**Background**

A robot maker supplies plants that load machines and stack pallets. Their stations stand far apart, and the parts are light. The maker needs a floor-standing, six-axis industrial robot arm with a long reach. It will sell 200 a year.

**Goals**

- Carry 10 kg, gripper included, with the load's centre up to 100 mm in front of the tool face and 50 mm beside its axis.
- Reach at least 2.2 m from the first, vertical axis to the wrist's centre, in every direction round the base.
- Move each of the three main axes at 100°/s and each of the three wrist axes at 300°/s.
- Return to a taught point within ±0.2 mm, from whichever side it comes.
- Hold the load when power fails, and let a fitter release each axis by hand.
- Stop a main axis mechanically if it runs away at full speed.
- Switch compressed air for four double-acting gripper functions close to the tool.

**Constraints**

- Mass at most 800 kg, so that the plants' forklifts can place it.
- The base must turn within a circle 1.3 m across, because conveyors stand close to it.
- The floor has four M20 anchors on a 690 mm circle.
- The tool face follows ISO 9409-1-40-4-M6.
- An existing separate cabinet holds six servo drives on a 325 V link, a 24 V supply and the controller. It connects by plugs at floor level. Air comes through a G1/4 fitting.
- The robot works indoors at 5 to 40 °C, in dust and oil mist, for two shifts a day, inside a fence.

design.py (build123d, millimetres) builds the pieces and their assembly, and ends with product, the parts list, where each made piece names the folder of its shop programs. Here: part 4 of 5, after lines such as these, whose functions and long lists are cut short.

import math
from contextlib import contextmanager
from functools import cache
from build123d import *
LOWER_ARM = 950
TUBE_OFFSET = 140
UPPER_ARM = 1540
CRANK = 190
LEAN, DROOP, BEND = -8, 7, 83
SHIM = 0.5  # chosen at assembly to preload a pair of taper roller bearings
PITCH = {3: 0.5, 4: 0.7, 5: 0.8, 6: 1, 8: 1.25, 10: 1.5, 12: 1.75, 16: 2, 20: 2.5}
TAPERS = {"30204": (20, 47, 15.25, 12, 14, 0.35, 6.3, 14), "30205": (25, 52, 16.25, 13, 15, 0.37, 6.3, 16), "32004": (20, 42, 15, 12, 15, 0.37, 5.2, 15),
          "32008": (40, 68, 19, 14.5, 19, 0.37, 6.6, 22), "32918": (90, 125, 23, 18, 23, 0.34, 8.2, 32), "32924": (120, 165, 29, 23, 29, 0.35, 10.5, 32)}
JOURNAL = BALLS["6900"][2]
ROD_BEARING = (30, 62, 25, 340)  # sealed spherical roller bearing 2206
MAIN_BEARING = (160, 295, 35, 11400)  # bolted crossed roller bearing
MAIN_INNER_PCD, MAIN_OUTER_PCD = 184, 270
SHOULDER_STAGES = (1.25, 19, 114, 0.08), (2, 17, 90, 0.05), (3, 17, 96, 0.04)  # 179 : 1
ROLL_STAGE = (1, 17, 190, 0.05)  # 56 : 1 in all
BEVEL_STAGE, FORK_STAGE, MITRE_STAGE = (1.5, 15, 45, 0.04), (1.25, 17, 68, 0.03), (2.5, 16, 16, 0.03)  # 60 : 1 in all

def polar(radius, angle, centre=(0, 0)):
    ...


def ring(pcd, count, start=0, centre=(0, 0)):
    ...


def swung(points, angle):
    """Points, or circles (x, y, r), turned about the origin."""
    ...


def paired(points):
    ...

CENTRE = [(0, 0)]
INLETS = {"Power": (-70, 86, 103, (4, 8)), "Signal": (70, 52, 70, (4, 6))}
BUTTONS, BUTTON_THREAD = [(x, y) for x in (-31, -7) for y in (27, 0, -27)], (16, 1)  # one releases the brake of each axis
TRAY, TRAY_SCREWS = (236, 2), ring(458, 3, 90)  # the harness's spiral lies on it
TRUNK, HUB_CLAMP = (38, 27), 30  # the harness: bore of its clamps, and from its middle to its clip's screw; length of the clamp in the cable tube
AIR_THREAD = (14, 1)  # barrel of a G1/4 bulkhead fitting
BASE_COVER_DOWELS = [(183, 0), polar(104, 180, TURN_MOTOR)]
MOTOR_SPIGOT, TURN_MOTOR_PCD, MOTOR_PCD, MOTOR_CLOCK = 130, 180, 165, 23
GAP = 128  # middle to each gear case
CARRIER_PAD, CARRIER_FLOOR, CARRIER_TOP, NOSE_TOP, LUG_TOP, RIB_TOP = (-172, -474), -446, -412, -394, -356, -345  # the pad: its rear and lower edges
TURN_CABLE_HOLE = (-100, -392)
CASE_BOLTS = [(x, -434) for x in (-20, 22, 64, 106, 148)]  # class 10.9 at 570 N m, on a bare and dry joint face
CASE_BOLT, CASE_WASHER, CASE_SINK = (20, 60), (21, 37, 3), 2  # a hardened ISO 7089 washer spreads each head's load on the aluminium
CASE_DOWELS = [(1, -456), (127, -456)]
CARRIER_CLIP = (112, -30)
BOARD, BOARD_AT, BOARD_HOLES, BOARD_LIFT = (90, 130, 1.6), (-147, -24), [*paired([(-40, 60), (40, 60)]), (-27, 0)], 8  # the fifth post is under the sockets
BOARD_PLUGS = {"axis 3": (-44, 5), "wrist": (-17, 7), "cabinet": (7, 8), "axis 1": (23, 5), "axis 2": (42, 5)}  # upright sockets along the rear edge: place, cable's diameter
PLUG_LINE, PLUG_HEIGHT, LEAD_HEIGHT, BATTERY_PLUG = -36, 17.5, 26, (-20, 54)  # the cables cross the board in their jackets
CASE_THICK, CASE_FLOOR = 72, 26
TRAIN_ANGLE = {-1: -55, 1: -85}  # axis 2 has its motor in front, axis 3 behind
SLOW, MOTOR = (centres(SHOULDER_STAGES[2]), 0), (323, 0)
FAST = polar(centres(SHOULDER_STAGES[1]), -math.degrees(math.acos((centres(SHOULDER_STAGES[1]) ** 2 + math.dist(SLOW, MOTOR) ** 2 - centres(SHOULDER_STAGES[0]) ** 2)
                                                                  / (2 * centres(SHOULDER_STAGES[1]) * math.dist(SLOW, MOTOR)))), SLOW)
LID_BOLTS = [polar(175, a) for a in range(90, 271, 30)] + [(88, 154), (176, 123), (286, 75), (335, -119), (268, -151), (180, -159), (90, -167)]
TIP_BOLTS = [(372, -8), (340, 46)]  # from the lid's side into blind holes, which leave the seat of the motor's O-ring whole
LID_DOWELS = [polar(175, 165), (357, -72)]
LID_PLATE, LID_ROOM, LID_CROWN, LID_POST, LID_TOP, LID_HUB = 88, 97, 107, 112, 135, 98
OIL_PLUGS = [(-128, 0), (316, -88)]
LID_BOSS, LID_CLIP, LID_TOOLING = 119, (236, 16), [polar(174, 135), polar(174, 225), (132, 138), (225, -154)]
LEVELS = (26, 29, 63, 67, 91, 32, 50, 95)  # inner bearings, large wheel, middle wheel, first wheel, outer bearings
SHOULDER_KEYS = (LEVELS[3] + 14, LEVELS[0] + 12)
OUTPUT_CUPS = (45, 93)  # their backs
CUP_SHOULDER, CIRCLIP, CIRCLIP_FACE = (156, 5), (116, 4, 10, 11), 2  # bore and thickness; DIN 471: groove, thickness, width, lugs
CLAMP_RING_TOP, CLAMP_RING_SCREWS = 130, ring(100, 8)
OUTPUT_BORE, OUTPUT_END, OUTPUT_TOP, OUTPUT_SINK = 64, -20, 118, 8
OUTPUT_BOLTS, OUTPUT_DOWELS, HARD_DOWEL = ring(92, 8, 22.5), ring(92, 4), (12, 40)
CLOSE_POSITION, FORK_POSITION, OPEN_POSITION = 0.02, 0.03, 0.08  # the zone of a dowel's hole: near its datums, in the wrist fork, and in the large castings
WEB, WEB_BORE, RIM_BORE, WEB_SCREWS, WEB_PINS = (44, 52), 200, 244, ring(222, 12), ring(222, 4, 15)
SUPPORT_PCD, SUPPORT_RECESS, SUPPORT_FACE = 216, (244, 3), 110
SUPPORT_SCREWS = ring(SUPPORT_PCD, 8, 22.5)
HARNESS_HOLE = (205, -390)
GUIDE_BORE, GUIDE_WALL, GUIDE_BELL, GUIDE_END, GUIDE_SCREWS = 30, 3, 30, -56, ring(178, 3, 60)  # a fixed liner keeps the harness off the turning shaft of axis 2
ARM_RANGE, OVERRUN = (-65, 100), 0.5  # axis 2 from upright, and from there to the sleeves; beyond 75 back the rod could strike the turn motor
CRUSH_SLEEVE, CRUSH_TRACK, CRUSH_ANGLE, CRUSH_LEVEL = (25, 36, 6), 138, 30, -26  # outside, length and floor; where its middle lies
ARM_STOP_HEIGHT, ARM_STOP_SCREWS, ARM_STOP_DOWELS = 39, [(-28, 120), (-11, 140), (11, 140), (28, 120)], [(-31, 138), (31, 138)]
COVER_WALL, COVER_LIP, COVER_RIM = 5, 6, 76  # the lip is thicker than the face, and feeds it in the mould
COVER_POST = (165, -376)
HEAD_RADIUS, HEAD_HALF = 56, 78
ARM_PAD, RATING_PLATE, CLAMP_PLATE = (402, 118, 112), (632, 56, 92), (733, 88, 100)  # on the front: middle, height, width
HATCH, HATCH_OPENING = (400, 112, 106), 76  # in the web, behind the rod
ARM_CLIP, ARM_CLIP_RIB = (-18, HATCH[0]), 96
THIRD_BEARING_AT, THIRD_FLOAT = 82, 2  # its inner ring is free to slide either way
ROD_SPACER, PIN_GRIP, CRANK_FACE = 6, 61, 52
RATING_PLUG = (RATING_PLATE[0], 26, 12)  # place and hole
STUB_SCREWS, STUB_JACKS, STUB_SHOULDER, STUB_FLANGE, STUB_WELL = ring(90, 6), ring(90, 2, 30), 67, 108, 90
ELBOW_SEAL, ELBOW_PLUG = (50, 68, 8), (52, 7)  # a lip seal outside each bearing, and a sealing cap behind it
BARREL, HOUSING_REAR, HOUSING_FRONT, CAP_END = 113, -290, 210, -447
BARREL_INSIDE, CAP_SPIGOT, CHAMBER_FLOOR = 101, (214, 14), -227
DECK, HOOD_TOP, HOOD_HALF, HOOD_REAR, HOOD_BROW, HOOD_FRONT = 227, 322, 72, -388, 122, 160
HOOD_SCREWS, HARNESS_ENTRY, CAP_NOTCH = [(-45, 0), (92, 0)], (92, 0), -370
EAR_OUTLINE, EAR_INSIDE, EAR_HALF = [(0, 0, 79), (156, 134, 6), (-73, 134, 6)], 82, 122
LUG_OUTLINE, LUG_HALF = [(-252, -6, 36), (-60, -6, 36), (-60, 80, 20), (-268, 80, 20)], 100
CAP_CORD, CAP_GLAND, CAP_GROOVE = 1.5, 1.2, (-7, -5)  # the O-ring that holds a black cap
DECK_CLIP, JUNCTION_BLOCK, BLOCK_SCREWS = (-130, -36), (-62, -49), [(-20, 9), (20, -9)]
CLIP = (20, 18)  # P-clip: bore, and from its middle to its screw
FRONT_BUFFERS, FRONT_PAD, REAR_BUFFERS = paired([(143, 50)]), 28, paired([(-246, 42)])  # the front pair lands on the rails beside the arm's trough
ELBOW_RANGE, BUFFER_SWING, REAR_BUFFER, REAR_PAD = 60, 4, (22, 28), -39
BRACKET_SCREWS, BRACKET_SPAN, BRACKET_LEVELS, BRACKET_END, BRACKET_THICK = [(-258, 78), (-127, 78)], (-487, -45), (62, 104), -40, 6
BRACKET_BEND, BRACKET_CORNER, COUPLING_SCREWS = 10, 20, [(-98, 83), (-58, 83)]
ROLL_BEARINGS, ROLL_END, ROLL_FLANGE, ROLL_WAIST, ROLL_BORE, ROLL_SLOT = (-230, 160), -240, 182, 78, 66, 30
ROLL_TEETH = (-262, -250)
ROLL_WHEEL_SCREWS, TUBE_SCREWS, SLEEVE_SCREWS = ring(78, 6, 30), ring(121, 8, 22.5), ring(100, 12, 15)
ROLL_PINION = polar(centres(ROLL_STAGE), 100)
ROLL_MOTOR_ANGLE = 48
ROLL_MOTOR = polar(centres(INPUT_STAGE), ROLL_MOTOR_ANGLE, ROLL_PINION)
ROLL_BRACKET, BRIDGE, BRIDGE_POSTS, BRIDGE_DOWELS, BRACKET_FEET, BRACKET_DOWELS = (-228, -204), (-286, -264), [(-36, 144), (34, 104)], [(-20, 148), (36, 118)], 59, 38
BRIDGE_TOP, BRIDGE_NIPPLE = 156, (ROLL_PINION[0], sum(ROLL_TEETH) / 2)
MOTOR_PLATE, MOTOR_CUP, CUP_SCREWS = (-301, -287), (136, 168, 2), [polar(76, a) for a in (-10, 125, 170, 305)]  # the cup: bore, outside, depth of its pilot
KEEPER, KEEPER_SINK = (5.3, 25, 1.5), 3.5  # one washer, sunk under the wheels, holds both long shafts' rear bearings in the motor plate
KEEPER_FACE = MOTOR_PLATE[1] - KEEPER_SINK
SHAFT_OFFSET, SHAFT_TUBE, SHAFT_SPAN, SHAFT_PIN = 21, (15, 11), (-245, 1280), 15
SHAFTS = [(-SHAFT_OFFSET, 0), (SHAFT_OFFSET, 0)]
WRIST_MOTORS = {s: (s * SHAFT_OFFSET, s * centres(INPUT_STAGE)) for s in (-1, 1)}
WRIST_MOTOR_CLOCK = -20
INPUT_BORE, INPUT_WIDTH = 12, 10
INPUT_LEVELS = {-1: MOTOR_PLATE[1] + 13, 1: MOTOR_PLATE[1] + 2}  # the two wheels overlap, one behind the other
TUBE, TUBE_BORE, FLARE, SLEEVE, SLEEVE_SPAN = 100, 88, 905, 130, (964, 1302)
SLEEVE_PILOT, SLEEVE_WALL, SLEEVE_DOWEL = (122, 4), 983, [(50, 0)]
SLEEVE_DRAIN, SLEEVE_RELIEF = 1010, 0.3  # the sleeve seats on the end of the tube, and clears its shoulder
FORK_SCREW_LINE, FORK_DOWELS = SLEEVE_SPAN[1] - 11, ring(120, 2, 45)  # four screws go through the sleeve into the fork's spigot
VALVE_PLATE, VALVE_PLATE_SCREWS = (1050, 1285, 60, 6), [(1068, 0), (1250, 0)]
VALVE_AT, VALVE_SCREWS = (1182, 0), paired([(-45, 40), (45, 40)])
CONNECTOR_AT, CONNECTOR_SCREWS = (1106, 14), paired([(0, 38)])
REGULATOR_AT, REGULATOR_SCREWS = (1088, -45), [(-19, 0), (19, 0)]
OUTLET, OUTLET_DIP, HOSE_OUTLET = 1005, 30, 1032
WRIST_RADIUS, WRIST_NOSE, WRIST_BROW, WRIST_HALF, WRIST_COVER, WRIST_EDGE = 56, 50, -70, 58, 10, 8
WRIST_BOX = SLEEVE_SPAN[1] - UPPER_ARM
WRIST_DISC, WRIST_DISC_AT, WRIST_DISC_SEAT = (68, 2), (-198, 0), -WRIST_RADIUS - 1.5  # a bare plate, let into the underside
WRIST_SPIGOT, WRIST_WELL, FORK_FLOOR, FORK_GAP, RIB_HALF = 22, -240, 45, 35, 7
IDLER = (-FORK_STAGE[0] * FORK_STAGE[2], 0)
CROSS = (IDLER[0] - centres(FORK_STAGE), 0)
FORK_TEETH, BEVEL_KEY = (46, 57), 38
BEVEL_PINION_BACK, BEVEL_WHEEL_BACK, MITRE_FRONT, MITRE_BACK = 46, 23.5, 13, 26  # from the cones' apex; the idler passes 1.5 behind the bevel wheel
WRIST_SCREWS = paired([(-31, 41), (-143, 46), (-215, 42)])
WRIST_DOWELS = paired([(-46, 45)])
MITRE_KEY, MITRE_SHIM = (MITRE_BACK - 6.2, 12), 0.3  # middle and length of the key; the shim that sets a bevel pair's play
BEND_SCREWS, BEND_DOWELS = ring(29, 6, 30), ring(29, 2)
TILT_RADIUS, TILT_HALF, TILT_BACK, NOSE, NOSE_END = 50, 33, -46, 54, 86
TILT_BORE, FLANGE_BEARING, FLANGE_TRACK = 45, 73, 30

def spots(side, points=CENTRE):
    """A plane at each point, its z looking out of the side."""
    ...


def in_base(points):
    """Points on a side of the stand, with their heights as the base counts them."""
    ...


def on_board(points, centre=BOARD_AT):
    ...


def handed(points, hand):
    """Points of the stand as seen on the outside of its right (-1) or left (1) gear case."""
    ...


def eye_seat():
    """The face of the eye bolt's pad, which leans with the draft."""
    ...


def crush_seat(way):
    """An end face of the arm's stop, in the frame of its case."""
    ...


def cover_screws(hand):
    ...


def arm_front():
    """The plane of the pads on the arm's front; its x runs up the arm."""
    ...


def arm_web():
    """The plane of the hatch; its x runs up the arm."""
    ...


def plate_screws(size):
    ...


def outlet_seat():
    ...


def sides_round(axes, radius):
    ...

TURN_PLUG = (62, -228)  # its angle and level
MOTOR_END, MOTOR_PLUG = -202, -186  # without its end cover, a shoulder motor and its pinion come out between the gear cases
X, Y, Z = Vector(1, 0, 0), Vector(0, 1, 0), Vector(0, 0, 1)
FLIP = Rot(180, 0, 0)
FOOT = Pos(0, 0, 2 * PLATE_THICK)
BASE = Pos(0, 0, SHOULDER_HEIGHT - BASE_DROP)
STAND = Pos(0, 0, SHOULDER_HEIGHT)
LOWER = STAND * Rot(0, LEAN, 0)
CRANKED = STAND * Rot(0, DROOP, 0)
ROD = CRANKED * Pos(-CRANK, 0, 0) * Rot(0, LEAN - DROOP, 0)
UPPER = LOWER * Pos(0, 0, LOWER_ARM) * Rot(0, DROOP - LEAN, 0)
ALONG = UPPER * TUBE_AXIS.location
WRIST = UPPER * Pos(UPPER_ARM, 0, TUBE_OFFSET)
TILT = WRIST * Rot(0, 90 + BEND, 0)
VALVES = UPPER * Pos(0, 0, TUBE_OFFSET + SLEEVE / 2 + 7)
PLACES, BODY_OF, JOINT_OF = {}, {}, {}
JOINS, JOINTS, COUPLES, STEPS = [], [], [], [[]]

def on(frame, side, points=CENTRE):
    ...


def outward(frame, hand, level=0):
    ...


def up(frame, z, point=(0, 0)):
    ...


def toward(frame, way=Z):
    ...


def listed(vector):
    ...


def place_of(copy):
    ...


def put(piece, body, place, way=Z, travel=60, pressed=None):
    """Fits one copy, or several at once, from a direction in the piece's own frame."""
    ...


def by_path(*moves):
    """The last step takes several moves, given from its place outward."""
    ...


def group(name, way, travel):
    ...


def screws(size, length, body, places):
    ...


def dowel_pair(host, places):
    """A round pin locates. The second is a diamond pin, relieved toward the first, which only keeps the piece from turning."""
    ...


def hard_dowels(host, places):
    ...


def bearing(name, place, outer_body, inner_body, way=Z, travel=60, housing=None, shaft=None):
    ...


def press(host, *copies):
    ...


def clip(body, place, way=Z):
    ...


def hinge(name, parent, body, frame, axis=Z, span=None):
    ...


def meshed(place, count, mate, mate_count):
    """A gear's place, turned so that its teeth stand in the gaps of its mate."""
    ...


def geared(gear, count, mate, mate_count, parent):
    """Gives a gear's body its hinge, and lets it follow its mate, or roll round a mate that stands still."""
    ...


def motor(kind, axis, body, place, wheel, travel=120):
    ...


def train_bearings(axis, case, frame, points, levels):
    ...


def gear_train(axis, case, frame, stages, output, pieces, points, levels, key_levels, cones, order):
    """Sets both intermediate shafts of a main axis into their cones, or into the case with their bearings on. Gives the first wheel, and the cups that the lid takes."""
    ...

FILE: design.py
def build_gearbox(hand, axis, body, link):
    """One shoulder gearbox, on the bench. Its output shaft is clocked to the link that it drives."""
    frame, output = outward(STAND, hand, GAP), outward(link, hand, GAP)
    frame *= Rot(0, 0, 180 if hand > 0 else 0)
    train = frame * Rot(0, 0, TRAIN_ANGLE[hand])
    with group(f"{axis} gearbox", hand * Y, 280):
        case = put(f"{'Left' if hand > 0 else 'Right'} gear case", "stand", frame)
        cone = bearing("32924", up(frame, OUTPUT_CUPS[0]) * FLIP, "stand", body, travel=80, housing=case)[1]
        cones = train_bearings(axis, case, train, (SLOW, FAST), LEVELS)
        with group(f"{axis} output", toward(frame), 120):
            shaft = put("Output shaft", body, output, pressed=cone)
            wheel = put("Output wheel", body, output, -Z, 90, shaft)
            put("Spring pin 10x18", body, on(output, ("+Z", WEB[0]), WEB_PINS), -Z, 40, shaft)
            screws(10, 20, body, on(output, ("-Z", WEB[0]), WEB_SCREWS))
        put("Seal collar", body, output, -Z, pressed=shaft)
        put("Seal 140x165", "stand", up(frame, SUPPORT_RECESS[1] + 0.5), -Z, pressed=case)
        put("Shim 120x150", body, up(output, CIRCLIP_FACE), -Z)
        put("Circlip", body, up(output, CIRCLIP_FACE - CIRCLIP[1]), -Z)
        first, cups = gear_train(axis, case, train, SHOULDER_STAGES, wheel, (("Slow shaft", "Middle wheel"), ("Fast shaft", "First wheel")),
                                 (SLOW, FAST), LEVELS, SHOULDER_KEYS, cones, (1, 0))
        dowel_pair(case, on(train, ("+Z", CASE_THICK), LID_DOWELS))
        lid = put("Gear lid", "stand", train, travel=90)
        press(lid, *cups)
        screws(10, 35, "stand", on(train, ("+Z", LID_PLATE - 1), TIP_BOLTS))
        screws(10, 70, "stand", on(train, ("-Z", 16), LID_BOLTS))
        bearing("32924", up(frame, OUTPUT_CUPS[1]), "stand", body, housing=lid, shaft=shaft)
        put("Clamp ring", body, output)
        screws(6, 16, body, on(output, ("+Z", CLAMP_RING_TOP - 6), CLAMP_RING_SCREWS))
        put("Seal 140x165", "stand", up(frame, LID_TOP - 0.3) * FLIP, -Z, pressed=lid)
        for piece, point in zip(("Vent plug", "Oil plug"), OIL_PLUGS):
            put(piece, "stand", up(train, LID_PLATE - 1, point))
        motor("Shoulder", axis, "stand", up(train, 0, MOTOR) * Rot(0, 0, MOTOR_CLOCK), first, 80)
        put("Eye bolt", "stand", on(frame, eye_seat()))
        hard_dowels(shaft, on(output, ("-Z", OUTPUT_END), OUTPUT_DOWELS))
        if hand > 0:
            put("Support ring", "stand", up(frame, -GAP), -Z)
            screws(8, 35, "stand", on(frame, ("-Z", SUPPORT_FACE - GAP), SUPPORT_SCREWS))
        else:
            hard_dowels(case, on(frame, ("-Z", 0), ARM_STOP_DOWELS))
            with group("arm stop", toward(frame, -Z), 60):
                put("Arm stop", "stand", frame)
                for seat in (frame * crush_seat(way).location for way in (-1, 1)):
                    put("Crush sleeve", "stand", seat)
                    put("Screw M6x16", "stand", up(seat, CRUSH_SLEEVE[2]))
            screws(10, 45, "stand", on(frame, ("-Z", 11 - ARM_STOP_HEIGHT), ARM_STOP_SCREWS))
            put("Case grommet", "stand", up(frame, CASE_FLOOR, HARNESS_HOLE))
    seats = on(frame, ("+Z", CASE_FLOOR - CASE_SINK), handed(CASE_BOLTS, hand))
    put("Washer M20", "stand", seats)
    screws(*CASE_BOLT, "stand", [up(seat, CASE_WASHER[2]) for seat in seats])
    return frame, output


def close_gearbox(hand, frame):
    name = "Left" if hand > 0 else "Right"
    if hand < 0:
        train = frame * Rot(0, 0, TRAIN_ANGLE[hand])
        put("Harness guide", "stand", train, travel=220)
        screws(4, 8, "stand", on(train, ("+Z", LID_TOP + GUIDE_WALL / 2), GUIDE_SCREWS))
        clip("stand", up(train, LID_BOSS, LID_CLIP) * Rot(0, 0, 180))
    put("Standoff M6x40", "stand", on(frame, ("+Z", CASE_THICK), handed([COVER_POST], hand)))
    with group(f"{name.lower()} cover", hand * Y, 100):
        cover = put(f"{name} domed cover", "stand", frame)
        put(f"{name} band", "stand", frame, -Z, pressed=cover)
    put("Washer M6", "stand", on(frame, ("+Z", LID_POST + COVER_WALL), cover_screws(hand)))
    screws(6, 16, "stand", on(frame, ("+Z", LID_POST + COVER_WALL + 1.6), cover_screws(hand)))


def fit_linkage():
    """Crank and rod go into the lower arm on the bench, where a driver reaches the pin's screw."""
    half, rearward = ROD_BEARING[2] / 2, toward(CRANKED, X * -300)
    with group("crank", -X, 300):
        crank = put("Crank", "crank", CRANKED)
        put("Crank pin", "crank", outward(ROD, -1, half - PIN_GRIP), -Z, 80, crank)
        put("Rod spacer", "crank", outward(ROD, 1, half), -Z)
    by_path(Y * -60, rearward)
    with group("rod", -X, 300):
        rod = put("Rod", "rod", ROD)
        for frame, body in ((ROD, "crank"), (up(ROD, LOWER_ARM), "housing")):
            bearing("2206", outward(frame, -1), "rod", body, housing=rod)
    by_path(Y * -32, rearward)
    put("Cover washer", "crank", outward(ROD, -1, half))
    by_path(Y * -10, rearward)
    screws(8, 20, "crank", [outward(ROD, -1, half + 5)])

def build_shoulder():
    hinge("axis 2", "stand", "lower arm", STAND, Y, [angle - LEAN for angle in ARM_RANGE])
    hinge("crank", "stand", "crank", STAND, Y)
    hinge("rod", "crank", "rod", ROD, Y)
    right, output = build_gearbox(-1, "axis 2", "lower arm", LOWER)
    with group("lower arm", Y, 300):
        arm, front = put("Lower arm", "lower arm", LOWER), LOWER * arm_front().location
        bearing("61830", outward(LOWER, 1, THIRD_BEARING_AT), "lower arm", "stand", housing=arm)
        for hand in (-1, 1):
            cup = outward(UPPER, hand, STUB_SHOULDER - TAPERS["32008"][2])
            put("Sealing cap", "lower arm", up(cup, -ELBOW_PLUG[1] - 5), pressed=arm)
            bearing("32008", cup, "lower arm", "housing", housing=arm)
            put("Seal 50x68", "lower arm", outward(UPPER, hand, HEAD_HALF - ELBOW_SEAL[2] - 1), pressed=arm)
        clip("lower arm", LOWER * Plane((ARM_CLIP_RIB, *ARM_CLIP), (0, 0, 1), (-1, 0, 0)).location)
        for piece, size, place in (("Hatch", HATCH, LOWER * arm_web().location), ("Clamp plate", CLAMP_PLATE, front)):
            put(piece, "lower arm", place)
            screws(4, 10, "lower arm", on(place, ("+Z", 2), plate_screws(size)))
        JOINS.append([put("Rating plate", "lower arm", front), arm, "glue"])
        put("Blanking plug", "lower arm", up(front, 2, RATING_PLUG[:2]), pressed=arm)
        fit_linkage()
    screws(12, 160, "lower arm", on(output, ("+Z", OUTPUT_TOP - OUTPUT_SINK), OUTPUT_BOLTS))
    left, output = build_gearbox(1, "axis 3", "crank", CRANKED)
    screws(12, 160, "crank", on(output, ("+Z", OUTPUT_TOP - OUTPUT_SINK), OUTPUT_BOLTS))
    close_gearbox(-1, right)
    close_gearbox(1, left)


def build_roll():
    hinge("axis 4", "housing", "tube", ALONG, span=[-200, 200])
    housing, width = put("Rear housing", "housing", UPPER), TAPERS["32918"][2]
    cone = bearing("32918", up(ALONG, ROLL_BEARINGS[1] - width), "housing", "tube", travel=100, housing=housing)[1]
    put("Seal 140x170", "housing", up(ALONG, ROLL_FLANGE - 1) * FLIP, -Z, pressed=housing)
    with group("tube", toward(ALONG), 480):
        shaft = put("Roll shaft", "tube", ALONG, pressed=cone)
        put("Long tube", "tube", ALONG)
        screws(8, 25, "tube", on(ALONG, ("-Z", ROLL_FLANGE - 12), TUBE_SCREWS))
    bearing("32918", up(ALONG, ROLL_BEARINGS[0] + width) * FLIP, "housing", "tube", travel=120, housing=housing, shaft=shaft)
    put("Shim 90x110", "tube", up(ALONG, ROLL_BEARINGS[0] - SHIM), -Z, 100)
    wheel = put("Roll wheel", "tube", ALONG, -Z, 100)
    screws(6, 30, "tube", on(ALONG, ("-Z", ROLL_TEETH[0] + 7), ROLL_WHEEL_SCREWS))
    place, body = meshed(up(ALONG, 0, ROLL_PINION), ROLL_STAGE[1], ALONG, ROLL_STAGE[2]), "axis 4 pinion"
    put("Dowel 5x16", "housing", on(UPPER, ("+Z", DECK - 8), paired([(sum(ROLL_BRACKET) / 2, BRACKET_DOWELS)])), pressed=housing)
    with group("axis 4 drive", toward(UPPER), 120):
        bracket = put("Roll bracket", "housing", ALONG)
        inner = bearing("6900", up(place, ROLL_BRACKET[0]), "housing", body, -Z, housing=bracket)[1]
        with group(body, toward(ALONG, -Z), 60):
            pinion = put("Roll pinion", body, place)
            put("Key 4x10", body, up(place, ROLL_BRACKET[0] - 5.5), X, pressed=pinion)
            first = put("Input wheel", body, up(place, ROLL_BRACKET[0] - 1) * FLIP, -Z, pressed=pinion)
            outer = bearing("6900", up(place, BRIDGE[1] - JOURNAL), "housing", body, -Z, shaft=pinion)[0]
        press(pinion, inner)
        geared(pinion, ROLL_STAGE[1], wheel, ROLL_STAGE[2], "housing")
        put("Dowel 5x16", "housing", on(ALONG, ("-Z", ROLL_BRACKET[0] + 8), BRIDGE_DOWELS), pressed=bracket)
        press(put("Roll bridge", "housing", ALONG, -Z), outer)
        screws(6, 70, "housing", on(ALONG, ("-Z", BRIDGE[0]), BRIDGE_POSTS))
        put("Grease nipple", "housing", on(ALONG, ("+Y", BRIDGE_TOP), [BRIDGE_NIPPLE]))
        motor("Wrist", "axis 4", "housing", up(ALONG, ROLL_BRACKET[1], ROLL_MOTOR) * Rot(0, 0, ROLL_MOTOR_ANGLE) * FLIP, first, 60)
    screws(6, 25, "housing", on(UPPER, ("+Z", DECK + 14), paired([(sum(ROLL_BRACKET) / 2, BRACKET_FEET)])))
    put("Front buffer", "housing", on(UPPER, ("-Z", FRONT_PAD), FRONT_BUFFERS))
    put("Rear buffer", "housing", on(UPPER, ("-Z", REAR_PAD), REAR_BUFFERS))


def fit_sleeve():
    """Both long shafts stand out of the tube, where they can be held while the sleeve's bearings go over them."""
    put("Dowel 5x16", "tube", on(ALONG, ("+Z", SLEEVE_SPAN[0] + SLEEVE_PILOT[1] - 8), SLEEVE_DOWEL), pressed="Long tube-1")
    with group("sleeve", toward(ALONG), 360):
        sleeve = put("Sleeve", "tube", ALONG)
        for point, axis in zip(SHAFTS, ("axis 5", "axis 6")):
            bearing("6002", up(ALONG, SLEEVE_SPAN[0] + SLEEVE_PILOT[1], point), "tube", f"{axis} shaft", -Z, housing=sleeve)
        put("Sleeve grommet", "tube", on(ALONG, outlet_seat()))
        put("Sleeve grommet", "tube", on(ALONG, ("+Y", SLEEVE / 2), [(0, HOSE_OUTLET)]))
        put("Drain plug", "tube", on(ALONG, ("-Y", 1 - SLEEVE / 2), [(0, SLEEVE_DRAIN)]))
    screws(5, 25, "tube", on(ALONG, ("+Z", SLEEVE_WALL), SLEEVE_SCREWS))


def hold_mitre(body, place):
    put("Mitre washer", body, up(place, MITRE_FRONT) * FLIP, travel=70)
    screws(5, 10, body, [up(place, MITRE_FRONT - 2) * FLIP])


def build_wrist():
    """The wrist, a unit that plugs onto both long shafts. Gives the shafts' places."""
    hinge("axis 5", "tube", "tilt", WRIST, Y, [-120 - BEND, 120 - BEND])
    hinge("axis 6", "tilt", "flange", TILT, span=[-200, 200])
    JOINT_OF["flange"]["after"] = {"axis 5": 0}  # it turns at any bend, which the motor of axis 5 holds meanwhile
    hinge("twist wheel", "tube", "twist wheel", WRIST, Y)
    fork, width, shafts = put("Wrist fork", "tube", WRIST), TAPERS["32004"][2], {}
    twist = meshed(outward(TILT, 1), MITRE_STAGE[1], TILT, MITRE_STAGE[2])
    with group("tilt", toward(WRIST, X), 140):
        tilt = put("Tilt housing", "tilt", TILT)
        cone = bearing("32004", up(TILT, FLANGE_BEARING - width), "tilt", "flange", housing=tilt)[1]
        put("Seal 30x42", "tilt", up(TILT, NOSE_END - 1) * FLIP, -Z, pressed=tilt)
        flange = put("Tool flange", "flange", TILT, travel=100, pressed=cone)
        bearing("32004", up(TILT, MITRE_BACK + width) * FLIP, "tilt", "flange", travel=110, housing=tilt, shaft=flange)
        put("Shim 14x20", "flange", up(TILT, MITRE_BACK), -Z, 90)
        put("Key 5x12", "flange", up(TILT, MITRE_KEY[0]), pressed=flange)
        by_path(toward(TILT, X * 6), toward(TILT, Z * -90))
        mitre = put("Mitre gear", "flange", TILT, -Z, 90, flange)
        hold_mitre("flange", TILT)
        put("Tilt cap", "tilt", up(TILT, TILT_BACK) * FLIP, pressed=tilt)
    for hand, axis in ((-1, "axis 5"), (1, "axis 6")):
        frame = outward(WRIST, hand)
        if hand < 0:
            inner = bearing("61808", up(frame, FORK_FLOOR - 7), "tube", "tilt", housing=fork)[1]
            put("Dowel 5x16", "tilt", on(outward(TILT, -1), ("+Z", TILT_HALF - 10), BEND_DOWELS), pressed=tilt)
            wheel = put("Bend wheel", "tilt", outward(TILT, -1), pressed=inner)
            screws(5, 30, "tilt", on(outward(TILT, -1), ("+Z", FORK_TEETH[1] - 5), BEND_SCREWS))
        else:
            with group("twist wheel", Y, 80):
                wheel = put("Twist wheel", "twist wheel", twist)
                outer = bearing("61808", up(frame, FORK_FLOOR - 7), "tube", "twist wheel", -Z, shaft=wheel)[0]
                riding = bearing("61807", up(twist, MITRE_BACK), "tilt", "twist wheel", -Z, shaft=wheel)[0]
                put("Shim 14x20", "twist wheel", up(twist, MITRE_BACK), -Z)
                put("Key 5x12", "twist wheel", up(twist, MITRE_KEY[0]), X, pressed=wheel)
                geared(put("Mitre gear", "twist mitre", twist, -Z), MITRE_STAGE[1], mitre, MITRE_STAGE[2], "tilt")
                hold_mitre("twist wheel", twist)
            press(fork, outer)
            press(tilt, riding)
        place = meshed(up(frame, 0, IDLER), FORK_STAGE[2], place_of(wheel), FORK_STAGE[2])
        cross, body = meshed(up(frame, 0, CROSS), FORK_STAGE[1], place, FORK_STAGE[2]), f"{axis} cross shaft"
        apex = meshed(on(WRIST, ("-X", CROSS[0]), [(hand * SHAFT_OFFSET, 0)])[0], BEVEL_STAGE[1], up(cross, SHAFT_OFFSET), BEVEL_STAGE[2])
        line = shafts[hand] = up(apex * FLIP, -UPPER_ARM - CROSS[0])
        name, back = f"{axis} shaft", UPPER_ARM + CROSS[0] - BEVEL_PINION_BACK
        with group(name, toward(WRIST, -X), 150):
            stub = put("Front stub", name, line)
            bearing("6001", up(line, back - 8), "tube", name, housing=fork, shaft=stub)
            bearing("6001", up(line, UPPER_ARM + WRIST_WELL), "tube", name, -Z, 80, housing=fork, shaft=stub)
            small = put("Bevel pinion", name, apex, -Z)
            put("Spring pin", name, on(line, ("+X", -8), [(0, back + 5)]), pressed=stub)
            put("Small dowel", name, on(line, ("+X", -8), [(0, SHAFT_SPAN[1] - SHAFT_PIN)]), pressed=stub)
        inner = bearing("6900", up(cross, RIB_HALF - JOURNAL), "tube", body, travel=80, housing=fork)[1]
        with group(body, hand * Y, 80):
            pinion = put("Cross pinion", body, cross)
            put("Shim 12x18", body, up(cross, SHAFT_OFFSET + BEVEL_WHEEL_BACK), -Z)
            put("Key 4x10", body, up(cross, BEVEL_KEY), X, pressed=pinion)
            large = put("Bevel wheel", body, up(cross, SHAFT_OFFSET), -Z, pressed=pinion)
        press(pinion, inner)
        inner = bearing("6900", up(place, FORK_FLOOR - JOURNAL), "tube", f"{axis} idler", housing=fork)[1]
        idler = put("Idler", f"{axis} idler", place)
        press(idler, inner)
        geared(idler, FORK_STAGE[2], wheel, FORK_STAGE[2], "tube")
        geared(pinion, FORK_STAGE[1], idler, FORK_STAGE[2], "tube")
        geared(small, BEVEL_STAGE[1], large, BEVEL_STAGE[2], "tube")
        put("Small dowel", "tube", on(frame, ("+Z", WRIST_HALF - 11), WRIST_DOWELS), pressed=fork)
        outers = [bearing("6900", up(place_of(gear), WRIST_HALF), "tube", BODY_OF[gear], shaft=gear)[0] for gear in (wheel, idler, pinion)]
        press(put("Wrist cover", "tube", frame), *outers)
        screws(4, 12, "tube", on(frame, ("+Z", WRIST_HALF + WRIST_COVER - 5), WRIST_SCREWS))
    JOINS.append([put("Wrist disc", "tube", on(WRIST, ("-Z", WRIST_DISC_SEAT), [WRIST_DISC_AT])), fork, "glue"])
    put("Large washer M6", "tube", on(WRIST, ("-X", WRIST_WELL)))
    screws(6, 12, "tube", on(WRIST, ("-X", WRIST_WELL - 1.6)))
    return shafts


def build_drive_unit(shafts):
    """The motors of axes 5 and 6 on their plate, with both long shafts. It slides out to the rear as one."""
    plate, wheels, axes = put("Motor plate", "tube", ALONG), {}, {1: "axis 6", -1: "axis 5"}
    inners = [bearing("6900", up(shafts[hand], KEEPER_FACE - JOURNAL), "tube", f"{axis} shaft", housing=plate)[1] for hand, axis in axes.items()]
    put("Keeper washer", "tube", up(ALONG, KEEPER_FACE))
    put("Keeper screw", "tube", up(ALONG, KEEPER_FACE + KEEPER[2]))
    for (hand, axis), inner in zip(axes.items(), inners):
        line, body = shafts[hand], BODY_OF[inner]
        with group(f"{axis} input", toward(ALONG), 100):
            stub = put("Rear stub", body, line, pressed=inner)
            put("Key 4x10", body, up(line, INPUT_LEVELS[hand] + INPUT_WIDTH / 2), X, pressed=stub)
            wheels[hand] = put("Input wheel", body, up(line, INPUT_LEVELS[hand]), -Z, pressed=stub), stub
    for hand, (wheel, stub) in sorted(wheels.items()):
        put("Drive shaft", BODY_OF[stub], shafts[hand])
        put("Spring pin", BODY_OF[stub], on(shafts[hand], ("+X", -8), [(0, SHAFT_SPAN[0] + SHAFT_PIN)]), travel=20, pressed=stub)
        motor("Wrist", axes[hand], "tube", up(ALONG, MOTOR_PLATE[0], WRIST_MOTORS[hand]) * Rot(0, 0, WRIST_MOTOR_CLOCK), wheel, 60)


def build_upper_arm():
    hinge("axis 3", "lower arm", "housing", UPPER, Y, [way * ELBOW_RANGE - DROOP + LEAN for way in (-1, 1)])
    eye = UPPER * Pos(-CRANK, 0, 0)
    with group("upper arm", toward(UPPER), 200):
        build_roll()
        with group("wrist", toward(ALONG), 80):
            shafts = build_wrist()
        wrist = STEPS[-1].pop()  # it waits on the bench, and goes on last
        with group("drive unit", toward(ALONG, -Z), 1650):
            build_drive_unit(shafts)
        screws(6, 50, "tube", on(ALONG, ("-Z", MOTOR_PLATE[0]), CUP_SCREWS))
        fit_sleeve()
        put("Dowel 5x16", "tube", on(ALONG, ("+Z", SLEEVE_SPAN[1] - 8.5), FORK_DOWELS), pressed="Sleeve-1")
        STEPS[-1].append(wrist)
        for side in sides_round("XY", SLEEVE / 2 - 6):
            put("Wrist screw", "tube", on(ALONG, side, [(0, FORK_SCREW_LINE)]))
    for hand in (-1, 1):
        put("Shim 40x50", "housing", outward(UPPER, hand, STUB_SHOULDER))
        press(put("Elbow stub", "housing", outward(UPPER, hand), travel=90), f"Bearing 32008 cone-{1 + (hand > 0)}")
        screws(8, 25, "housing", on(outward(UPPER, hand), ("+Z", STUB_FLANGE + 10), STUB_SCREWS))
        put("Grease nipple", "housing", outward(UPPER, hand, STUB_WELL))
        put("Rod bush", "housing", outward(eye, hand), travel=110, pressed="Rear housing-1")
    put("Rod pin", "housing", outward(eye, 1, -PIN_GRIP / 2), -Z, 150)
    put("Cover washer", "housing", outward(eye, 1, PIN_GRIP / 2), travel=90)
    put("Screw M8x20", "housing", outward(eye, 1, PIN_GRIP / 2 + 5), travel=100)


def dress():
    for hand in (-1, 1):
        for name, place in (("Elbow", outward(UPPER, hand, EAR_HALF)), ("Rod", outward(UPPER * Pos(-CRANK, 0, 0), hand, LUG_HALF))):
            with group(f"{'left' if hand > 0 else 'right'} {name.lower()} cap", hand * Y, 40):
                lid = put(f"{name} cap", "housing", place)
                press(put(f"{name} O-ring", "housing", up(place, sum(CAP_GROOVE) / 2), -Z, pressed="Rear housing-1"), lid)
    clip("housing", up(UPPER, DECK, DECK_CLIP) * Rot(0, 0, 180), Y)
    put("Junction block", "housing", up(UPPER, DECK, JUNCTION_BLOCK), travel=100)
    screws(4, 10, "housing", on(UPPER, ("+Z", DECK + 3), on_board(BLOCK_SCREWS, JUNCTION_BLOCK)))
    with group("rear cap", toward(ALONG, -Z), 180):
        put("Rear cap", "housing", ALONG)
        put("Cap grommet", "housing", up(ALONG, CAP_END) * FLIP)
    for side in (("-X", 2 - BARREL), ("+X", BARREL - 2)):
        screws(4, 10, "housing", on(ALONG, side, [(0, HOUSING_REAR - CAP_SPIGOT[1] / 2)]))
    put("Washer M6", "housing", on(UPPER, ("+Z", DECK), HOOD_SCREWS))
    with group("hood", toward(UPPER), 120):
        hood = put("Hood", "housing", UPPER)
        JOINS.append([put("Hood seal", "housing", UPPER, -Z), hood, "glue"])
    screws(6, 90, "housing", on(UPPER, ("+Z", HOOD_TOP - 16), HOOD_SCREWS))
    with group("hose bracket", -Y, 150):
        put("Hose bracket", "housing", UPPER)
        put("Air coupling", "housing", UPPER, X)
        screws(6, 16, "housing", on(UPPER, ("-X", BRACKET_SPAN[0]), COUPLING_SCREWS))
    screws(8, 20, "housing", on(UPPER, ("-Y", -EAR_HALF - BRACKET_THICK), BRACKET_SCREWS))
    put("Spacer M6x8", "tube", on(VALVES, ("+Z", -8), VALVE_PLATE_SCREWS))
    put("Valve plate", "tube", VALVES)
    top = up(VALVES, VALVE_PLATE[3])
    put("Washer M6", "tube", on(top, ("+Z", 0), VALVE_PLATE_SCREWS))
    screws(6, 25, "tube", on(top, ("+Z", 1.6), VALVE_PLATE_SCREWS))
    for piece, point, holes in (("Valve block", VALVE_AT, VALVE_SCREWS), ("Valve connector", CONNECTOR_AT, CONNECTOR_SCREWS), ("Air regulator", REGULATOR_AT, REGULATOR_SCREWS)):
        put(piece, "tube", up(top, 0, point), travel=100)
        screws(4, 10, "tube", on(top, ("+Z", 5), on_board(holes, point)))


def copies(piece, shape):
    return [place * shape for place in PLACES[piece]]


# Cables and hoses. Their ties and small plugs are not drawn
POWER, SIGNAL, AIR, VALVE_LEAD = "black rubber", "grey plastic", "#2a62b8 plastic", "white plastic"
CLIP_HEIGHT = CLIP[0] / 2 + 1.5


def way(body, frame, *points):
    return [(body, (frame * Pos(*p)).position) for p in points]


def plug(copy, *points):
    return way(BODY_OF[copy], place_of(copy), *points)


def cable(d, finish, corners, radius=0):
    """Straight runs between corners (body, point), joined by bends."""
    runs = [b - a for (_, a), (_, b) in zip(corners, corners[1:])]
    wanted = [0, *((radius or 4 * d) * math.tan(math.radians(a.get_angle(b)) / 2) for a, b in zip(runs, runs[1:])), 0]
    through = []
    for k, run in enumerate(runs):
        along, (before, after) = run.normalized(), wanted[k:k + 2]
        if before + after + 2 < run.length:
            marks = [(k, before), (k + 1, run.length - after)]
        else:
            marks = [(k + (before > after), run.length * before / (before + after))]
        through += [[corners[i][0], listed(corners[k][1] + along * mark), listed(along)] for i, mark in marks]
    return {"d": d, "finish": finish, "through": through}


def abreast(corners, offset):
    """The way of one cable in a bundle, which starts an offset from the bundle's middle."""
    runs = [(b - a).normalized() for (_, a), (_, b) in zip(corners, corners[1:])]
    lane = []
    for (body, point), before, after in zip(corners, [runs[0], *runs], [*runs, runs[-1]]):
        offset -= before * (offset.dot(before + after) / before.dot(before + after))
        lane.append((body, point + offset))
    return lane


def in_tray(*points):
    return way("stand", up(STAND, CARRIER_FLOOR), *points)


def in_housing(*points):
    return way("housing", UPPER, *points)


def on_tube(*points):
    return way("tube", UPPER, *points)


def round_tube(body, radius, *points):
    return way(body, ALONG, *[(*polar(radius, angle), x) for x, angle in points])


def behind_panel(*points):
    """Points (x, y, depth) on the inside of the connector panel."""
    return way("foot", place_of("Power connector-1"), *[(x, y, -depth) for x, y, depth in points])


def inlet(kind, x, y, reach):
    return behind_panel((INLETS[kind][0] + x, y, 18), (INLETS[kind][0] + x, y, reach))


def trunk(via, radius, angle, top, high):
    """One lane of the harness. From its clip in the foot it lies on the tray as a spiral, 1.4 m long, which winds and unwinds by half a turn with axis 1.
    From the clamp in the cable tube on, it turns with the stand"""
    level, outer = TRAY[1] + TRUNK[0] / 2 + 1.5, TRAY_SCREWS[0][1] - TRUNK[1]
    spiral = [(*polar(outer + 14 - 10 * k, 67.5 - 45 * k), level) for k in range(1, 13)]
    middle = (way("stand", BASE, (0, 0, 20)) + way("stand", FOOT, (0, 0, 100), (*polar(52, 125), 42), spiral[-1])
              + way("foot", FOOT, *spiral[-2::-1], (85, outer, level), (-70, outer, level)))
    return way("foot", FOOT, via) + abreast(middle, Vector(polar(radius, angle)))[::-1] + way("stand", BASE, (*top, 100)) + in_tray((*top, high))


def board(name, reach):
    y = BOARD_AT[1] + BOARD_PLUGS[name][0]
    return in_tray((BOARD_AT[0] + PLUG_LINE, y, PLUG_HEIGHT), (BOARD_AT[0] + PLUG_LINE + 14, y, LEAD_HEIGHT), (reach, y, LEAD_HEIGHT))


def stand_cables():
    """To the three main motors, the board, the battery and the brakes' buttons. The turn motor's pair hangs in the open, and enters the stand's rear wall."""
    socket = lambda number, z, out: plug(f"Shoulder motor-{number}", (0, -92 - out, MOTOR_PLUG + z), (0, -92, MOTOR_PLUG + z))
    to_turn_motor = (way("stand", STAND, (-82, -62, -399), (-165, *TURN_CABLE_HOLE), (-290, *TURN_CABLE_HOLE), (-378, -108, -318))
                     + plug("Turn motor-1", (*polar(122, TURN_PLUG[0]), TURN_PLUG[1]), (*polar(76, TURN_PLUG[0]), TURN_PLUG[1])))
    releases = [behind_panel((x, y, 33), (x, y, 46 + 6 * (k // 3))) + inlet("Power", 11 - 7 * (k // 3), y, 46 + 6 * (k // 3))[::-1] for k, (x, y) in enumerate(BUTTONS)]
    return [
        cable(3, "#9bb52a plastic", inlet("Power", 10, -39, 40) + plug("Earth lug-1", (0, -36, 40), (0, -30, 1.6), (0, -18, 1.6))),
        *[cable(1.4, SIGNAL, abreast(corners, Vector(0, *strand)), 12) for corners in releases for strand in ring(1.7, 3)],  # to the brake, and to both rails
        cable(12, POWER, inlet("Power", 7, -14, 90) + trunk((-135, 188, 45), 8.6, 180, (-12, 7), 27) + in_tray((-46, -38, 31)) + abreast(to_turn_motor, Y * -2.8), 40),
        cable(12, POWER, inlet("Power", -7, -33, 85) + trunk((-135, 188, 14), 8.6, 90, (0, 22), 24) + in_tray((84, 58, 20)) + socket(1, 6, 30), 45),
        cable(12, POWER, inlet("Power", -7, -11, 75) + trunk((-190, 95, 50), 8.6, 0, (12, 9), 28) + in_tray((134, 32, 32)) + socket(2, 6, 90), 45),
        cable(8, SIGNAL, inlet("Signal", 0, 6, 85) + trunk((-120, 225, 80), 14.3, 135, (-16, 18), 22) + board("cabinet", -72)[::-1], 45),
        cable(5, SIGNAL, board("axis 1", -50) + in_tray((-50, -38, 33)) + abreast(to_turn_motor, Y * 6.6)),
        cable(5, SIGNAL, board("axis 2", -66) + in_tray((-48, 70, 18), (50, 80, 10)) + socket(1, -6, 95)),
        cable(5, SIGNAL, board("axis 3", -62) + in_tray((-30, -84, 12), (128, -88, 14)) + socket(2, -6, 70)),
        *[cable(1.5, finish, plug("Battery-1", (-20 + 4 * pole, -23, 9), (-20 + 4 * pole, -27, 16))
                + in_tray((*on_board([(BATTERY_PLUG[0], BATTERY_PLUG[1] - 1.25 * pole)])[0], 16))) for pole, finish in ((1, "red plastic"), (-1, "black plastic"))],
        *arm_cables(board("wrist", -68) + in_tray((-30, -68, 14), (40, -66, 14), (72, -22, 16)))]


def arm_cables(from_board):
    """One bundle runs through a grommet and a clip under the right cover, down the guide in the hollow shaft of axis 2 and up the lower arm to the junction block.
    It twists over the 0.8 m between two clips, and a slack turn in the arm pays out what the elbow takes"""
    case = outward(STAND, -1, GAP)
    y, clipped, under_cover = CARRIER_CLIP[1] + CLIP[1], ARM_CLIP_RIB - CLIP_HEIGHT, (LID_CLIP[1] - CLIP[1], LID_BOSS + CLIP_HEIGHT)
    conduit = way("lower arm", LOWER, (34, 0, 690), (52, 0, 770), (92, 0, 868), (99, 0, 930)) + in_housing((*HARNESS_ENTRY, 30))
    slack = [(*polar(radius, -60 * k, (32, 0)), 458 + 27 * k) for k, radius in enumerate((56, 58, 54, 58, 58, 50, 36), 1)]
    middle = (in_tray((4, y, -60), (4, y, 35), (95, y, CLIP_HEIGHT), (136, y, CLIP_HEIGHT)) + way("stand", case, (*HARNESS_HOLE, -80), (*HARNESS_HOLE, 100))
              + way("stand", case * Rot(0, 0, TRAIN_ANGLE[-1]), (338, -36, 106), (266, *under_cover), (206, *under_cover), (130, 0, 148), (-6, 0, 148.5))
              + way("lower arm", LOWER, (0, -110, 0), (0, 0, 0), (40, 0, 150), (clipped, 0, 340), (clipped, 0, 436), *slack) + conduit
              + in_housing((*HARNESS_ENTRY, 76), (78, -74, 114), (52, -70, 172), (30, -24, 210), (4, -49, 278)) + plug("Junction block-1", (12, 0, 51)))
    lane = lambda u, v: abreast(middle, Vector(u, v, 0))[2:]
    through = lambda via, radius, angle, u, v: trunk(via, radius, angle, (4 + u, y + v), 35 - u) + lane(u, v)
    return [cable(12, POWER, inlet("Power", -7, 11, 70) + through((-185, 120, 55), 8.6, 270, 0, 4), 45),
            cable(7, SIGNAL, from_board + lane(-3.4, -5), 40),
            cable(6, AIR, plug("Air inlet-1", (0, 0, -14), (0, 0, -80)) + through((-100, 140, 50), 13, 315, 3.6, -4.3), 45),
            cable(4, VALVE_LEAD, inlet("Signal", 0, -8, 80) + through((-95, 145, 88), 12, 225, -7.3, 0.4), 45),
            cable(44, POWER, conduit + in_housing((*HARNESS_ENTRY, 72)))]


def wrist_cables():
    """From the junction block to the three wrist motors. Those of axes 5 and 6 turn with the tube: their leads pass beside the roll bridge,
    and lie in the rear cap as a rolling loop"""
    socket = lambda number, *points: plug(("Wrist motor-1", "Wrist motor-2", "Twist motor-1")[number - 1], *[(-39.5, y, z) for y, z in points])
    y, z = DECK_CLIP[1] - CLIP[1], DECK + CLIP_HEIGHT
    along_deck = lambda u, v: in_housing((JUNCTION_BLOCK[0] - 12, y + u, z + v), (-152, y + u, z + v), (-198, y + u - 1.5, 283 + v), (-284, y + u - 1.5, 283 + v))
    cables = [cable(d, finish, plug("Junction block-1", (u, 15, 63), (u, 42, 63)) + socket(1, (v, -142 - u), (v, -112))) for d, finish, u, v in ((7, POWER, 1, 6), (5, SIGNAL, -7, -6))]
    for d, finish, number, u, v, lane, pin in ((5, SIGNAL, 3, 6, 2, 0, -105), (7, POWER, 3, 3.6, -4.5, 6.5, -97), (7, POWER, 2, -3.6, -4.5, 14, -103), (5, SIGNAL, 2, -6, 2, 20.5, -95)):
        fixed, moving, apex = -308 - lane, lane - 411, 0.6 * lane - 62
        loop = (round_tube("housing", 95, *[(fixed, angle) for angle in (85, 55, 25, -5, -30)], (fixed - 16, apex))
                + round_tube("tube", 95, (moving + 16, apex), *[(moving, angle) for angle in (-30, -5, 25, 55, *(85, 115, 145) * (number == 2))]))
        cables.append(cable(d, finish, along_deck(u, v) + in_housing((fixed, y + u + 2, 262 + v)) + loop + socket(number, (38, pin), (14, pin))))
    return cables + [cable(6, AIR, along_deck(0, 4) + in_housing((-334, -54, 278), (-364, -48, 228), (-386, -56, 223), (-432, -56, 223), (-430.5, 2, TUBE_OFFSET - 3), (-500, 2, TUBE_OFFSET - 3),
                                                                 (-520, -96, 196), (-490, -96, 196)), 19)]

def valve_cables():
    """Air and the valves' lead make a rolling loop round the roll shaft, go in at its slot and run along the tube over the drive shafts"""
    fixed, moving = ROLL_SLOT + 22, ROLL_SLOT - 52
    middle = (plug("Junction block-1", (12, 6, 14), (34, 6, 14)) + in_housing((fixed - 10, 14, 238)) + round_tube("housing", 50, (fixed, 5), (fixed, -40), (fixed, -85), (fixed - 16, -130))
              + round_tube("tube", 50, (moving + 16, -130), *[(moving, angle) for angle in (-85, -40, 5, 50)], (moving + 16, 90))
              + way("tube", ALONG, (0, 46, ROLL_SLOT - 16), (0, 22, ROLL_SLOT + 22), (0, 22, 300), (0, 27, 900), (0, 27, SLEEVE_WALL + 2)))
    cables = [cable(6, AIR, abreast(middle, Y * 2) + on_tube((HOSE_OUTLET, 0, 167), (HOSE_OUTLET, 0, 236))
                    + plug("Air regulator-1", (-46, 8.4, 12), (-20, 8.4, 12)), 19),
              cable(6, AIR, plug("Air regulator-1", (2, -21.5, -12), (2, -21.5, -88)) + on_tube((1177, -90, 231), (1177, -62, 231)), 19),
              cable(4, VALVE_LEAD, abreast(middle, Y * -3) + on_tube((OUTLET, -4, 165), (OUTLET, -36, 160)) + plug("Sleeve grommet-1", (0, 0, -26), (0, 0, 25))
                    + round_tube("tube", 72, (OUTLET, 172), (OUTLET + 8, 142), (OUTLET + 34, 114)) + on_tube((1062, -16, 262), (1024, 2, 280))
                    + plug("Valve connector-1", (-66, -12, 92), (-50, -12, 78), (-40, -12, 78)), 13),
              cable(4, VALVE_LEAD, plug("Valve connector-1", (21.5, -14, 14)) + plug("Valve block-1", (-39, 0, 14)))]
    # the gripper's hoses hang from the valves in one tied bundle
    hanging = [(1280, -60, 322), (1322, -84, 225), (1297, -112, 100), (1293, -100, -49)]
    tails = (((1093, 641), (1040, 520), (1005, 369), (1020, 232), (1146, 256), (1237, 171)), ((1100, 630), (1030, 415), (1094, 270), (1160, 200)),
             ((1179, 600), (1222, 512), (1222, 350), (1131, 240), (1007, 177)), ((1170, 590), (1195, 372), (1069, 228), (906, 210)))
    loose = lambda k, u, v: way("housing", STAND, (1145 + u, -80 + v, 734), *[(a + 0.4 * u, 13 * k - 95 + 0.4 * v, b) for a, b in tails[k]])
    tie = lambda body, plane, radius: cable(radius / 4.5, VALVE_LEAD, way(body, plane, *[(*polar(radius, 60 * k), k / 2) for k in range(8)]))
    for k, (x, y) in enumerate((x, y) for x in (0, 20) for y in (-36, -12, 12, 36)):
        u, v = polar(8.5, 45 * k)
        lane = [(a + u, b + v, c + u * (i == 0)) for i, (a, b, c) in enumerate(hanging)]
        cables.append(cable(6, AIR, plug("Valve block-1", (x, y, 72), (x + 6, y, 108 + y / 6)) + on_tube(*lane[:2]) + in_housing(*lane[2:]) + loose(k % 4, u, v), radius=200))
    for a, b, share in zip(hanging, hanging[1:], (0.6, 0.85, 0.9)):  # white ties
        cables.append(tie("tube" if a == hanging[0] else "housing", UPPER * Plane(Vector(a) + (Vector(b) - Vector(a)) * share, z_dir=Vector(b) - Vector(a)).location, 14))
    for k in range(len(tails)):  # below the bundle the hoses are tied in pairs
        cables += [tie(body, Plane(point, z_dir=along).location, 8.5) for body, point, along in cable(6, AIR, loose(k, 0, 0), radius=200)["through"][3:-1:2]]
    return cables


def harness():
    return stand_cables() + wrist_cables() + valve_cables()


def made(material, finish, *names):
    return {name: {"folder": name.lower().replace(" ", "_"), "material": material, "finish": finish} for name in names}


def bought(name, material, finish, grams, threads=()):
    return {"bought": name, "material": material, "finish": finish, "grams": grams, **({"threads": threads} if threads else {})}


def thread(d, start, end, points=CENTRE, male=False, pitch=None, axis="+Z"):
    return [{"male": male, "d": d, "pitch": pitch or PITCH[d], "from": listed(a.origin), "to": listed(b.origin)} for a, b in zip(spots((axis, start), points), spots((axis, end), points))]


ORANGE, GROUND, BEARING_STEEL = "#e2592b paint", "ground steel", "bearing steel 100Cr6"
TURN_SERVO = "AC servo motor 2.5 kW, 8 N m, 3000 rpm, with 24 V brake 16 N m, resolver, keyed plug and pinion m2"
SHOULDER_SERVO = "finned AC servo motor 2.5 kW, 8 N m, 3000 rpm, with 24 V brake 16 N m, resolver, keyed plug, oil seal on the shaft and pinion m1.25"
WRIST_SERVO = "AC servo motor 0.4 kW, 1.3 N m, 3000 rpm, with 24 V brake 1.5 N m, resolver and pinion m0.8"
TWIST_SERVO = "AC servo motor 0.4 kW, 1.3 N m, 3000 rpm, with 24 V brake 0.6 N m, resolver and pinion m0.8"  # axis 6 slips at 36 N m, which spares the mitre gears
CROSSED_ROLLERS = "bolted crossed roller bearing 160 x 295 x 35, static 173 kN"
SPHERICAL_ROLLERS = "sealed spherical roller bearing 2206, 30 x 62 x 25"
def dowel_holes(side, points, d, fit="H7", zone=CLOSE_POSITION):
    return [{"at": listed(up(p, -d / 2).position), "d": d, "size": fit, "position": zone} for p in on(Location(), side, points)]


def tolerances():
    """The dowels of a joint go in at once, so their holes are held to close positions in both pieces."""
    hard, end, (back, face) = HARD_DOWEL[0], GAP + OUTPUT_END, ROLL_BRACKET
    pair = lambda side, points: dowel_holes(side, points, 10, zone=OPEN_POSITION)
    case = lambda hand: pair(("-Z", 0), handed(CASE_DOWELS, hand)) + pair(("+Z", CASE_THICK), swung(LID_DOWELS, TRAIN_ANGLE[hand]))
    holes = {
        "Base": pair(("-Z", 0), BASE_COVER_DOWELS) + pair(("-Y", -GAP), in_base(CASE_DOWELS)) + pair(("+Y", GAP), in_base(CASE_DOWELS)),
        "Base cover": pair(("+Z", 0), BASE_COVER_DOWELS),
        "Left gear case": case(1),
        "Right gear case": case(-1) + dowel_holes(("-Z", 0), ARM_STOP_DOWELS, hard, zone=OPEN_POSITION),
        "Gear lid": pair(("-Z", CASE_THICK), LID_DOWELS),
        "Arm stop": dowel_holes(("+Z", 0), ARM_STOP_DOWELS, hard),
        "Output shaft": dowel_holes(("-Z", OUTPUT_END), OUTPUT_DOWELS, hard),
        "Lower arm": dowel_holes(("-Y", -end), OUTPUT_DOWELS, hard),
        "Crank": dowel_holes(("+Y", end), OUTPUT_DOWELS, hard),
        "Rear housing": dowel_holes(("+Z", DECK), paired([((back + face) / 2, BRACKET_DOWELS)]), 5),
        "Roll bracket": dowel_holes(("-Z", back), BRIDGE_DOWELS, 5) + dowel_holes(("-Y", DECK - TUBE_OFFSET), [(way * BRACKET_DOWELS, (back + face) / 2) for way in (-1, 1)], 5, "H8"),
        "Roll bridge": dowel_holes(("+Z", back), BRIDGE_DOWELS, 5, "H8"),
        "Sleeve": dowel_holes(("+Z", SLEEVE_SPAN[1]), FORK_DOWELS, 5),
        "Wrist fork": dowel_holes(("-X", WRIST_BOX), FORK_DOWELS, 5, "H8", FORK_POSITION)
        + [hole for side in (("-Y", -WRIST_HALF), ("+Y", WRIST_HALF)) for hole in dowel_holes(side, WRIST_DOWELS, 4, zone=FORK_POSITION)],
        "Wrist cover": dowel_holes(("-Z", WRIST_HALF), WRIST_DOWELS, 4, "H8"),
        "Tilt housing": dowel_holes(("-Y", 2 - TILT_HALF), BEND_DOWELS, 5),
        "Bend wheel": dowel_holes(("-Z", TILT_HALF - 2), BEND_DOWELS, 5, "H8"),
    }
    return {piece: {"features": features} for piece, features in holes.items()}


PIECES = {
    **made("mild steel S235", "grey paint", "Foot plate", "Connector panel"),
    **made("mild steel S235", "black paint", "Sole ring"),
    **made("cast iron", ORANGE, "Foot", "Base", "Base cover"),
    **made("aluminium A356", ORANGE, "Right gear case", "Gear lid", "Lower arm", "Rod", "Left gear case", "Right domed cover", "Left domed cover",
           "Rear housing", "Wrist fork", "Tilt housing", "Rear cap", "Hood", "Long tube", "Sleeve"),
    **made("case-hardening steel 16MnCr5", GROUND, "Turn wheel", "Turn slow shaft", "Turn middle wheel", "Turn fast shaft", "Turn first wheel", "Output wheel",
           "Fast shaft", "First wheel", "Slow shaft", "Middle wheel", "Roll pinion", "Input wheel", "Bend wheel", "Cross pinion", "Idler", "Twist wheel"),
    **made("alloy steel 42CrMo4", "steel", "Turn hub", "Stop pin", "Output shaft", "Seal collar", "Clamp ring", "Crank pin", "Rod pin", "Roll shaft", "Roll wheel", "Front stub", "Rear stub", "Elbow stub"),
    **made("FR4", "green plastic", "Measuring board"),
    **made("steel DC01", ORANGE, "Board cover", "Hatch"),
    **made("PA12", "black plastic", "Harness guide"),
    **made("aluminium 5052-H32", "aluminium", "Rating plate", "Clamp plate", "Wrist disc", "Valve plate", "Loop tray"),
    **made("ductile iron", ORANGE, "Crank"),
    **made("steel C45", "steel", "Rod spacer", "Rod bush", "Cover washer", "Arm stop"),
    **made("mild steel S235", "zinc steel", "Stop ring"),
    **made("aluminium 1050-H14", "aluminium", "Crush sleeve"),
    **made("steel C45", ORANGE, "Support ring"),
    **made("aluminium 6061-T6", ORANGE, "Tilt cap", "Wrist cover"),
    **made("aluminium 6061-T6", "aluminium", "Roll bracket", "Roll bridge", "Motor plate"),
    **made("alloy steel 42CrMo4", "blackened steel", "Tool flange"),
    **made("structural steel S355", "steel", "Drive shaft", "Cable tube"),
    **made("acetal (POM)", "black plastic", "Elbow cap", "Rod cap"),
    **made("structural steel S355", "black paint", "Hose bracket"),
    "Air coupling": bought("air manifold G1/4 with shut-off valve and elbow", "aluminium", "black paint", 380, thread(6, BRACKET_SPAN[0] + BRACKET_THICK, BRACKET_SPAN[0] + BRACKET_THICK + 14, COUPLING_SCREWS, axis="+X")),
    "Air inlet": bought("bulkhead fitting, G1/4 to 6 mm push-in, barrel M14 x 1", "brass", "nickel", 30, thread(AIR_THREAD[0], 0, -14, male=True, pitch=AIR_THREAD[1])),
    "Air regulator": bought("miniature air regulator, 8 bar, with 6 mm push-in fittings", "acetal (POM)", "#5b86b5 plastic", 40),
    "Base grommet": bought("rubber grommet, hole 25, bore 19, for a 17 mm wall", "rubber", "black rubber", 6),
    "Battery": bought("NiCd battery pack 7.2 V 1000 mAh for constant charge, with lugs, lead and plug", "ABS", "blue plastic", 155),
    "Bay seal": bought("self-adhesive EPDM foam strip 8 x 2.5, 0.6 m", "foam", "black rubber", 4),
    "Bearing 2206 inner ring": bought(SPHERICAL_ROLLERS, BEARING_STEEL, GROUND, 190),
    "Bearing 2206 outer ring": bought(SPHERICAL_ROLLERS, BEARING_STEEL, GROUND, 150),
    "Bearing 6001 inner ring": {"bought": "BEARING 6001"},
    "Bearing 6001 outer ring": {"bought": "BEARING 6001"},
    "Bearing 6002 inner ring": {"bought": "BEARING 6002"},
    "Bearing 6002 outer ring": {"bought": "BEARING 6002"},
    "Bearing 6900 inner ring": {"bought": "BEARING 6900"},
    "Bearing 6900 outer ring": {"bought": "BEARING 6900"},
    "Bearing 30204 cone": bought("taper roller bearing 30204, 20 x 47 x 15.25", BEARING_STEEL, GROUND, 80),
    "Bearing 30204 cup": bought("taper roller bearing 30204, 20 x 47 x 15.25", BEARING_STEEL, GROUND, 40),
    "Bearing 30205 cone": bought("taper roller bearing 30205, 25 x 52 x 16.25", BEARING_STEEL, GROUND, 100),
    "Bearing 30205 cup": bought("taper roller bearing 30205, 25 x 52 x 16.25", BEARING_STEEL, GROUND, 50),
    "Bearing 32004 cone": bought("taper roller bearing 32004, 20 x 42 x 15", BEARING_STEEL, GROUND, 65),
    "Bearing 32004 cup": bought("taper roller bearing 32004, 20 x 42 x 15", BEARING_STEEL, GROUND, 33),
    "Bearing 32008 cone": bought("taper roller bearing 32008, 40 x 68 x 19", BEARING_STEEL, GROUND, 180),
    "Bearing 32008 cup": bought("taper roller bearing 32008, 40 x 68 x 19", BEARING_STEEL, GROUND, 90),
    "Bearing 32918 cone": bought("taper roller bearing 32918, 90 x 125 x 23", BEARING_STEEL, GROUND, 547),
    "Bearing 32918 cup": bought("taper roller bearing 32918, 90 x 125 x 23", BEARING_STEEL, GROUND, 273),
    "Bearing 32924 cone": bought("taper roller bearing 32924, 120 x 165 x 29", BEARING_STEEL, GROUND, 1200),
    "Bearing 32924 cup": bought("taper roller bearing 32924, 120 x 165 x 29", BEARING_STEEL, GROUND, 600),
    "Bearing 61807 inner ring": bought("sealed thin section bearing 61807, 35 x 47 x 7", BEARING_STEEL, GROUND, 11),
    "Bearing 61807 outer ring": bought("sealed thin section bearing 61807, 35 x 47 x 7", BEARING_STEEL, GROUND, 19),
    "Bearing 61808 inner ring": bought("sealed thin section bearing 61808, 40 x 52 x 7", BEARING_STEEL, GROUND, 12),
    "Bearing 61808 outer ring": bought("sealed thin section bearing 61808, 40 x 52 x 7", BEARING_STEEL, GROUND, 21),
    "Bearing 61830 inner ring": bought("sealed thin section bearing 61830 C3, 150 x 190 x 20", BEARING_STEEL, GROUND, 402),
    "Bearing 61830 outer ring": bought("sealed thin section bearing 61830 C3, 150 x 190 x 20", BEARING_STEEL, GROUND, 748),
    "Bearing main inner ring": bought(CROSSED_ROLLERS, BEARING_STEEL, GROUND, 4854, thread(10, MAIN_BEARING[2], 0, ring(MAIN_INNER_PCD, 12))),
    "Bearing main outer ring": bought(CROSSED_ROLLERS, BEARING_STEEL, GROUND, 6546),
    "Bevel pinion": bought("stock bevel gear m1.5, 15 teeth, 1 : 3, hardened and lapped in pairs", "steel C45", "blackened steel", 30),
    "Bevel wheel": bought("stock bevel gear m1.5, 45 teeth, 3 : 1, hardened and lapped in pairs", "steel C45", "blackened steel", 300),
    "Blanking plug": bought("push-in blanking plug for a 12 mm hole", "LDPE", "black plastic", 0.7),
    "Cable entry": bought("slit rubber cable entry strip 110 x 16 x 12, pierced for five cables", "rubber", "black rubber", 23),
    "Cap grommet": bought("rubber grommet, hole 20, bore 14, for a 7 mm wall", "rubber", "black rubber", 3),
    "Case grommet": bought("rubber grommet, hole 36, bore 28, for a 26 mm wall", "rubber", "black rubber", 15),
    "Circlip": bought("external circlip DIN 471 120 x 4", "spring steel", "blackened steel", 86),
    "Diamond pin": bought("hardened diamond locating pin 10 x 30, relieved for 15", "hardened steel, 60 HRC", GROUND, 16),
    "Dowel": {"bought": "ISO2338 10x30"},
    "Dowel 5x16": {"bought": "ISO2338 5x16"},
    "Dowel 12x40": bought("hardened stepped dowel pin 12 x 40, steel, m6 in its seat and e8 for the 20 that stand out", "hardened steel, 60 HRC", GROUND, 35.5),
    "Drain plug": bought("hexagon drain plug M6", "brass", "brass", 14, thread(6, 0, -8, male=True)),
    "Earth lug": bought("ring terminal M5 for 2.5 mm2, with toothed washer", "copper", "nickel", 2),
    "Elbow O-ring": bought("O-ring 112 x 1.5, nbr", "rubber", "black rubber", 0.8),
    "Eye bolt": bought("swivel eye bolt M12 x 25, grade 10, 750 kg in any direction", "steel", "zinc steel", 190, thread(12, 0, -25, male=True)),
    "Front buffer": bought("rubber buffer 30 x 14, stud M6", "rubber", "black rubber", 20, thread(6, 0, -10, male=True)),
    "Grease nipple": bought("grease nipple DIN 71412 A M6", "steel", "zinc steel", 3, thread(6, 0, -5.5, male=True)),
    "Harness clip": bought("rubber-lined P-clip DIN 3016, 20 x 15", "steel", "zinc steel", 14),
    "Hood seal": bought("self-adhesive EPDM foam strip 5 x 2.5, 1.4 m", "foam", "black rubber", 6),
    "Hub clamp": bought("slit rubber cable clamping bush 38 x 62 x 30", "rubber", "black rubber", 66),
    "Junction block": bought("modular distributor with keyed plugs, 500 V 10 A, and a three-way 6 mm air module", "PA6", "grey plastic", 120),
    "Keeper screw": {"bought": "ISO7380 M5x10"},
    "Keeper washer": bought("large or penny washer M5, 25 x 1.5, zinc steel", "steel", "zinc steel", 5.5),
    "Key 4x10": bought("parallel key DIN 6885 A 4 x 4 x 10", "steel C45", "steel", 1.2),
    "Key 5x12": bought("parallel key DIN 6885 A 5 x 5 x 12", "steel C45", "steel", 2.1),
    "Key 8x20": bought("parallel key DIN 6885 A 8 x 7 x 20", "steel C45", "steel", 8.1),
    "Key 10x20": bought("parallel key DIN 6885 A 10 x 8 x 20", "steel C45", "steel", 11.2),
    "Large washer M6": bought("large washer ISO 7093 M6", "steel", "zinc steel", 3),
    "Left band": bought("rubber edge trim 17 x 12 for 6 mm panels, 1.9 m long", "rubber NBR", "black rubber", 290),
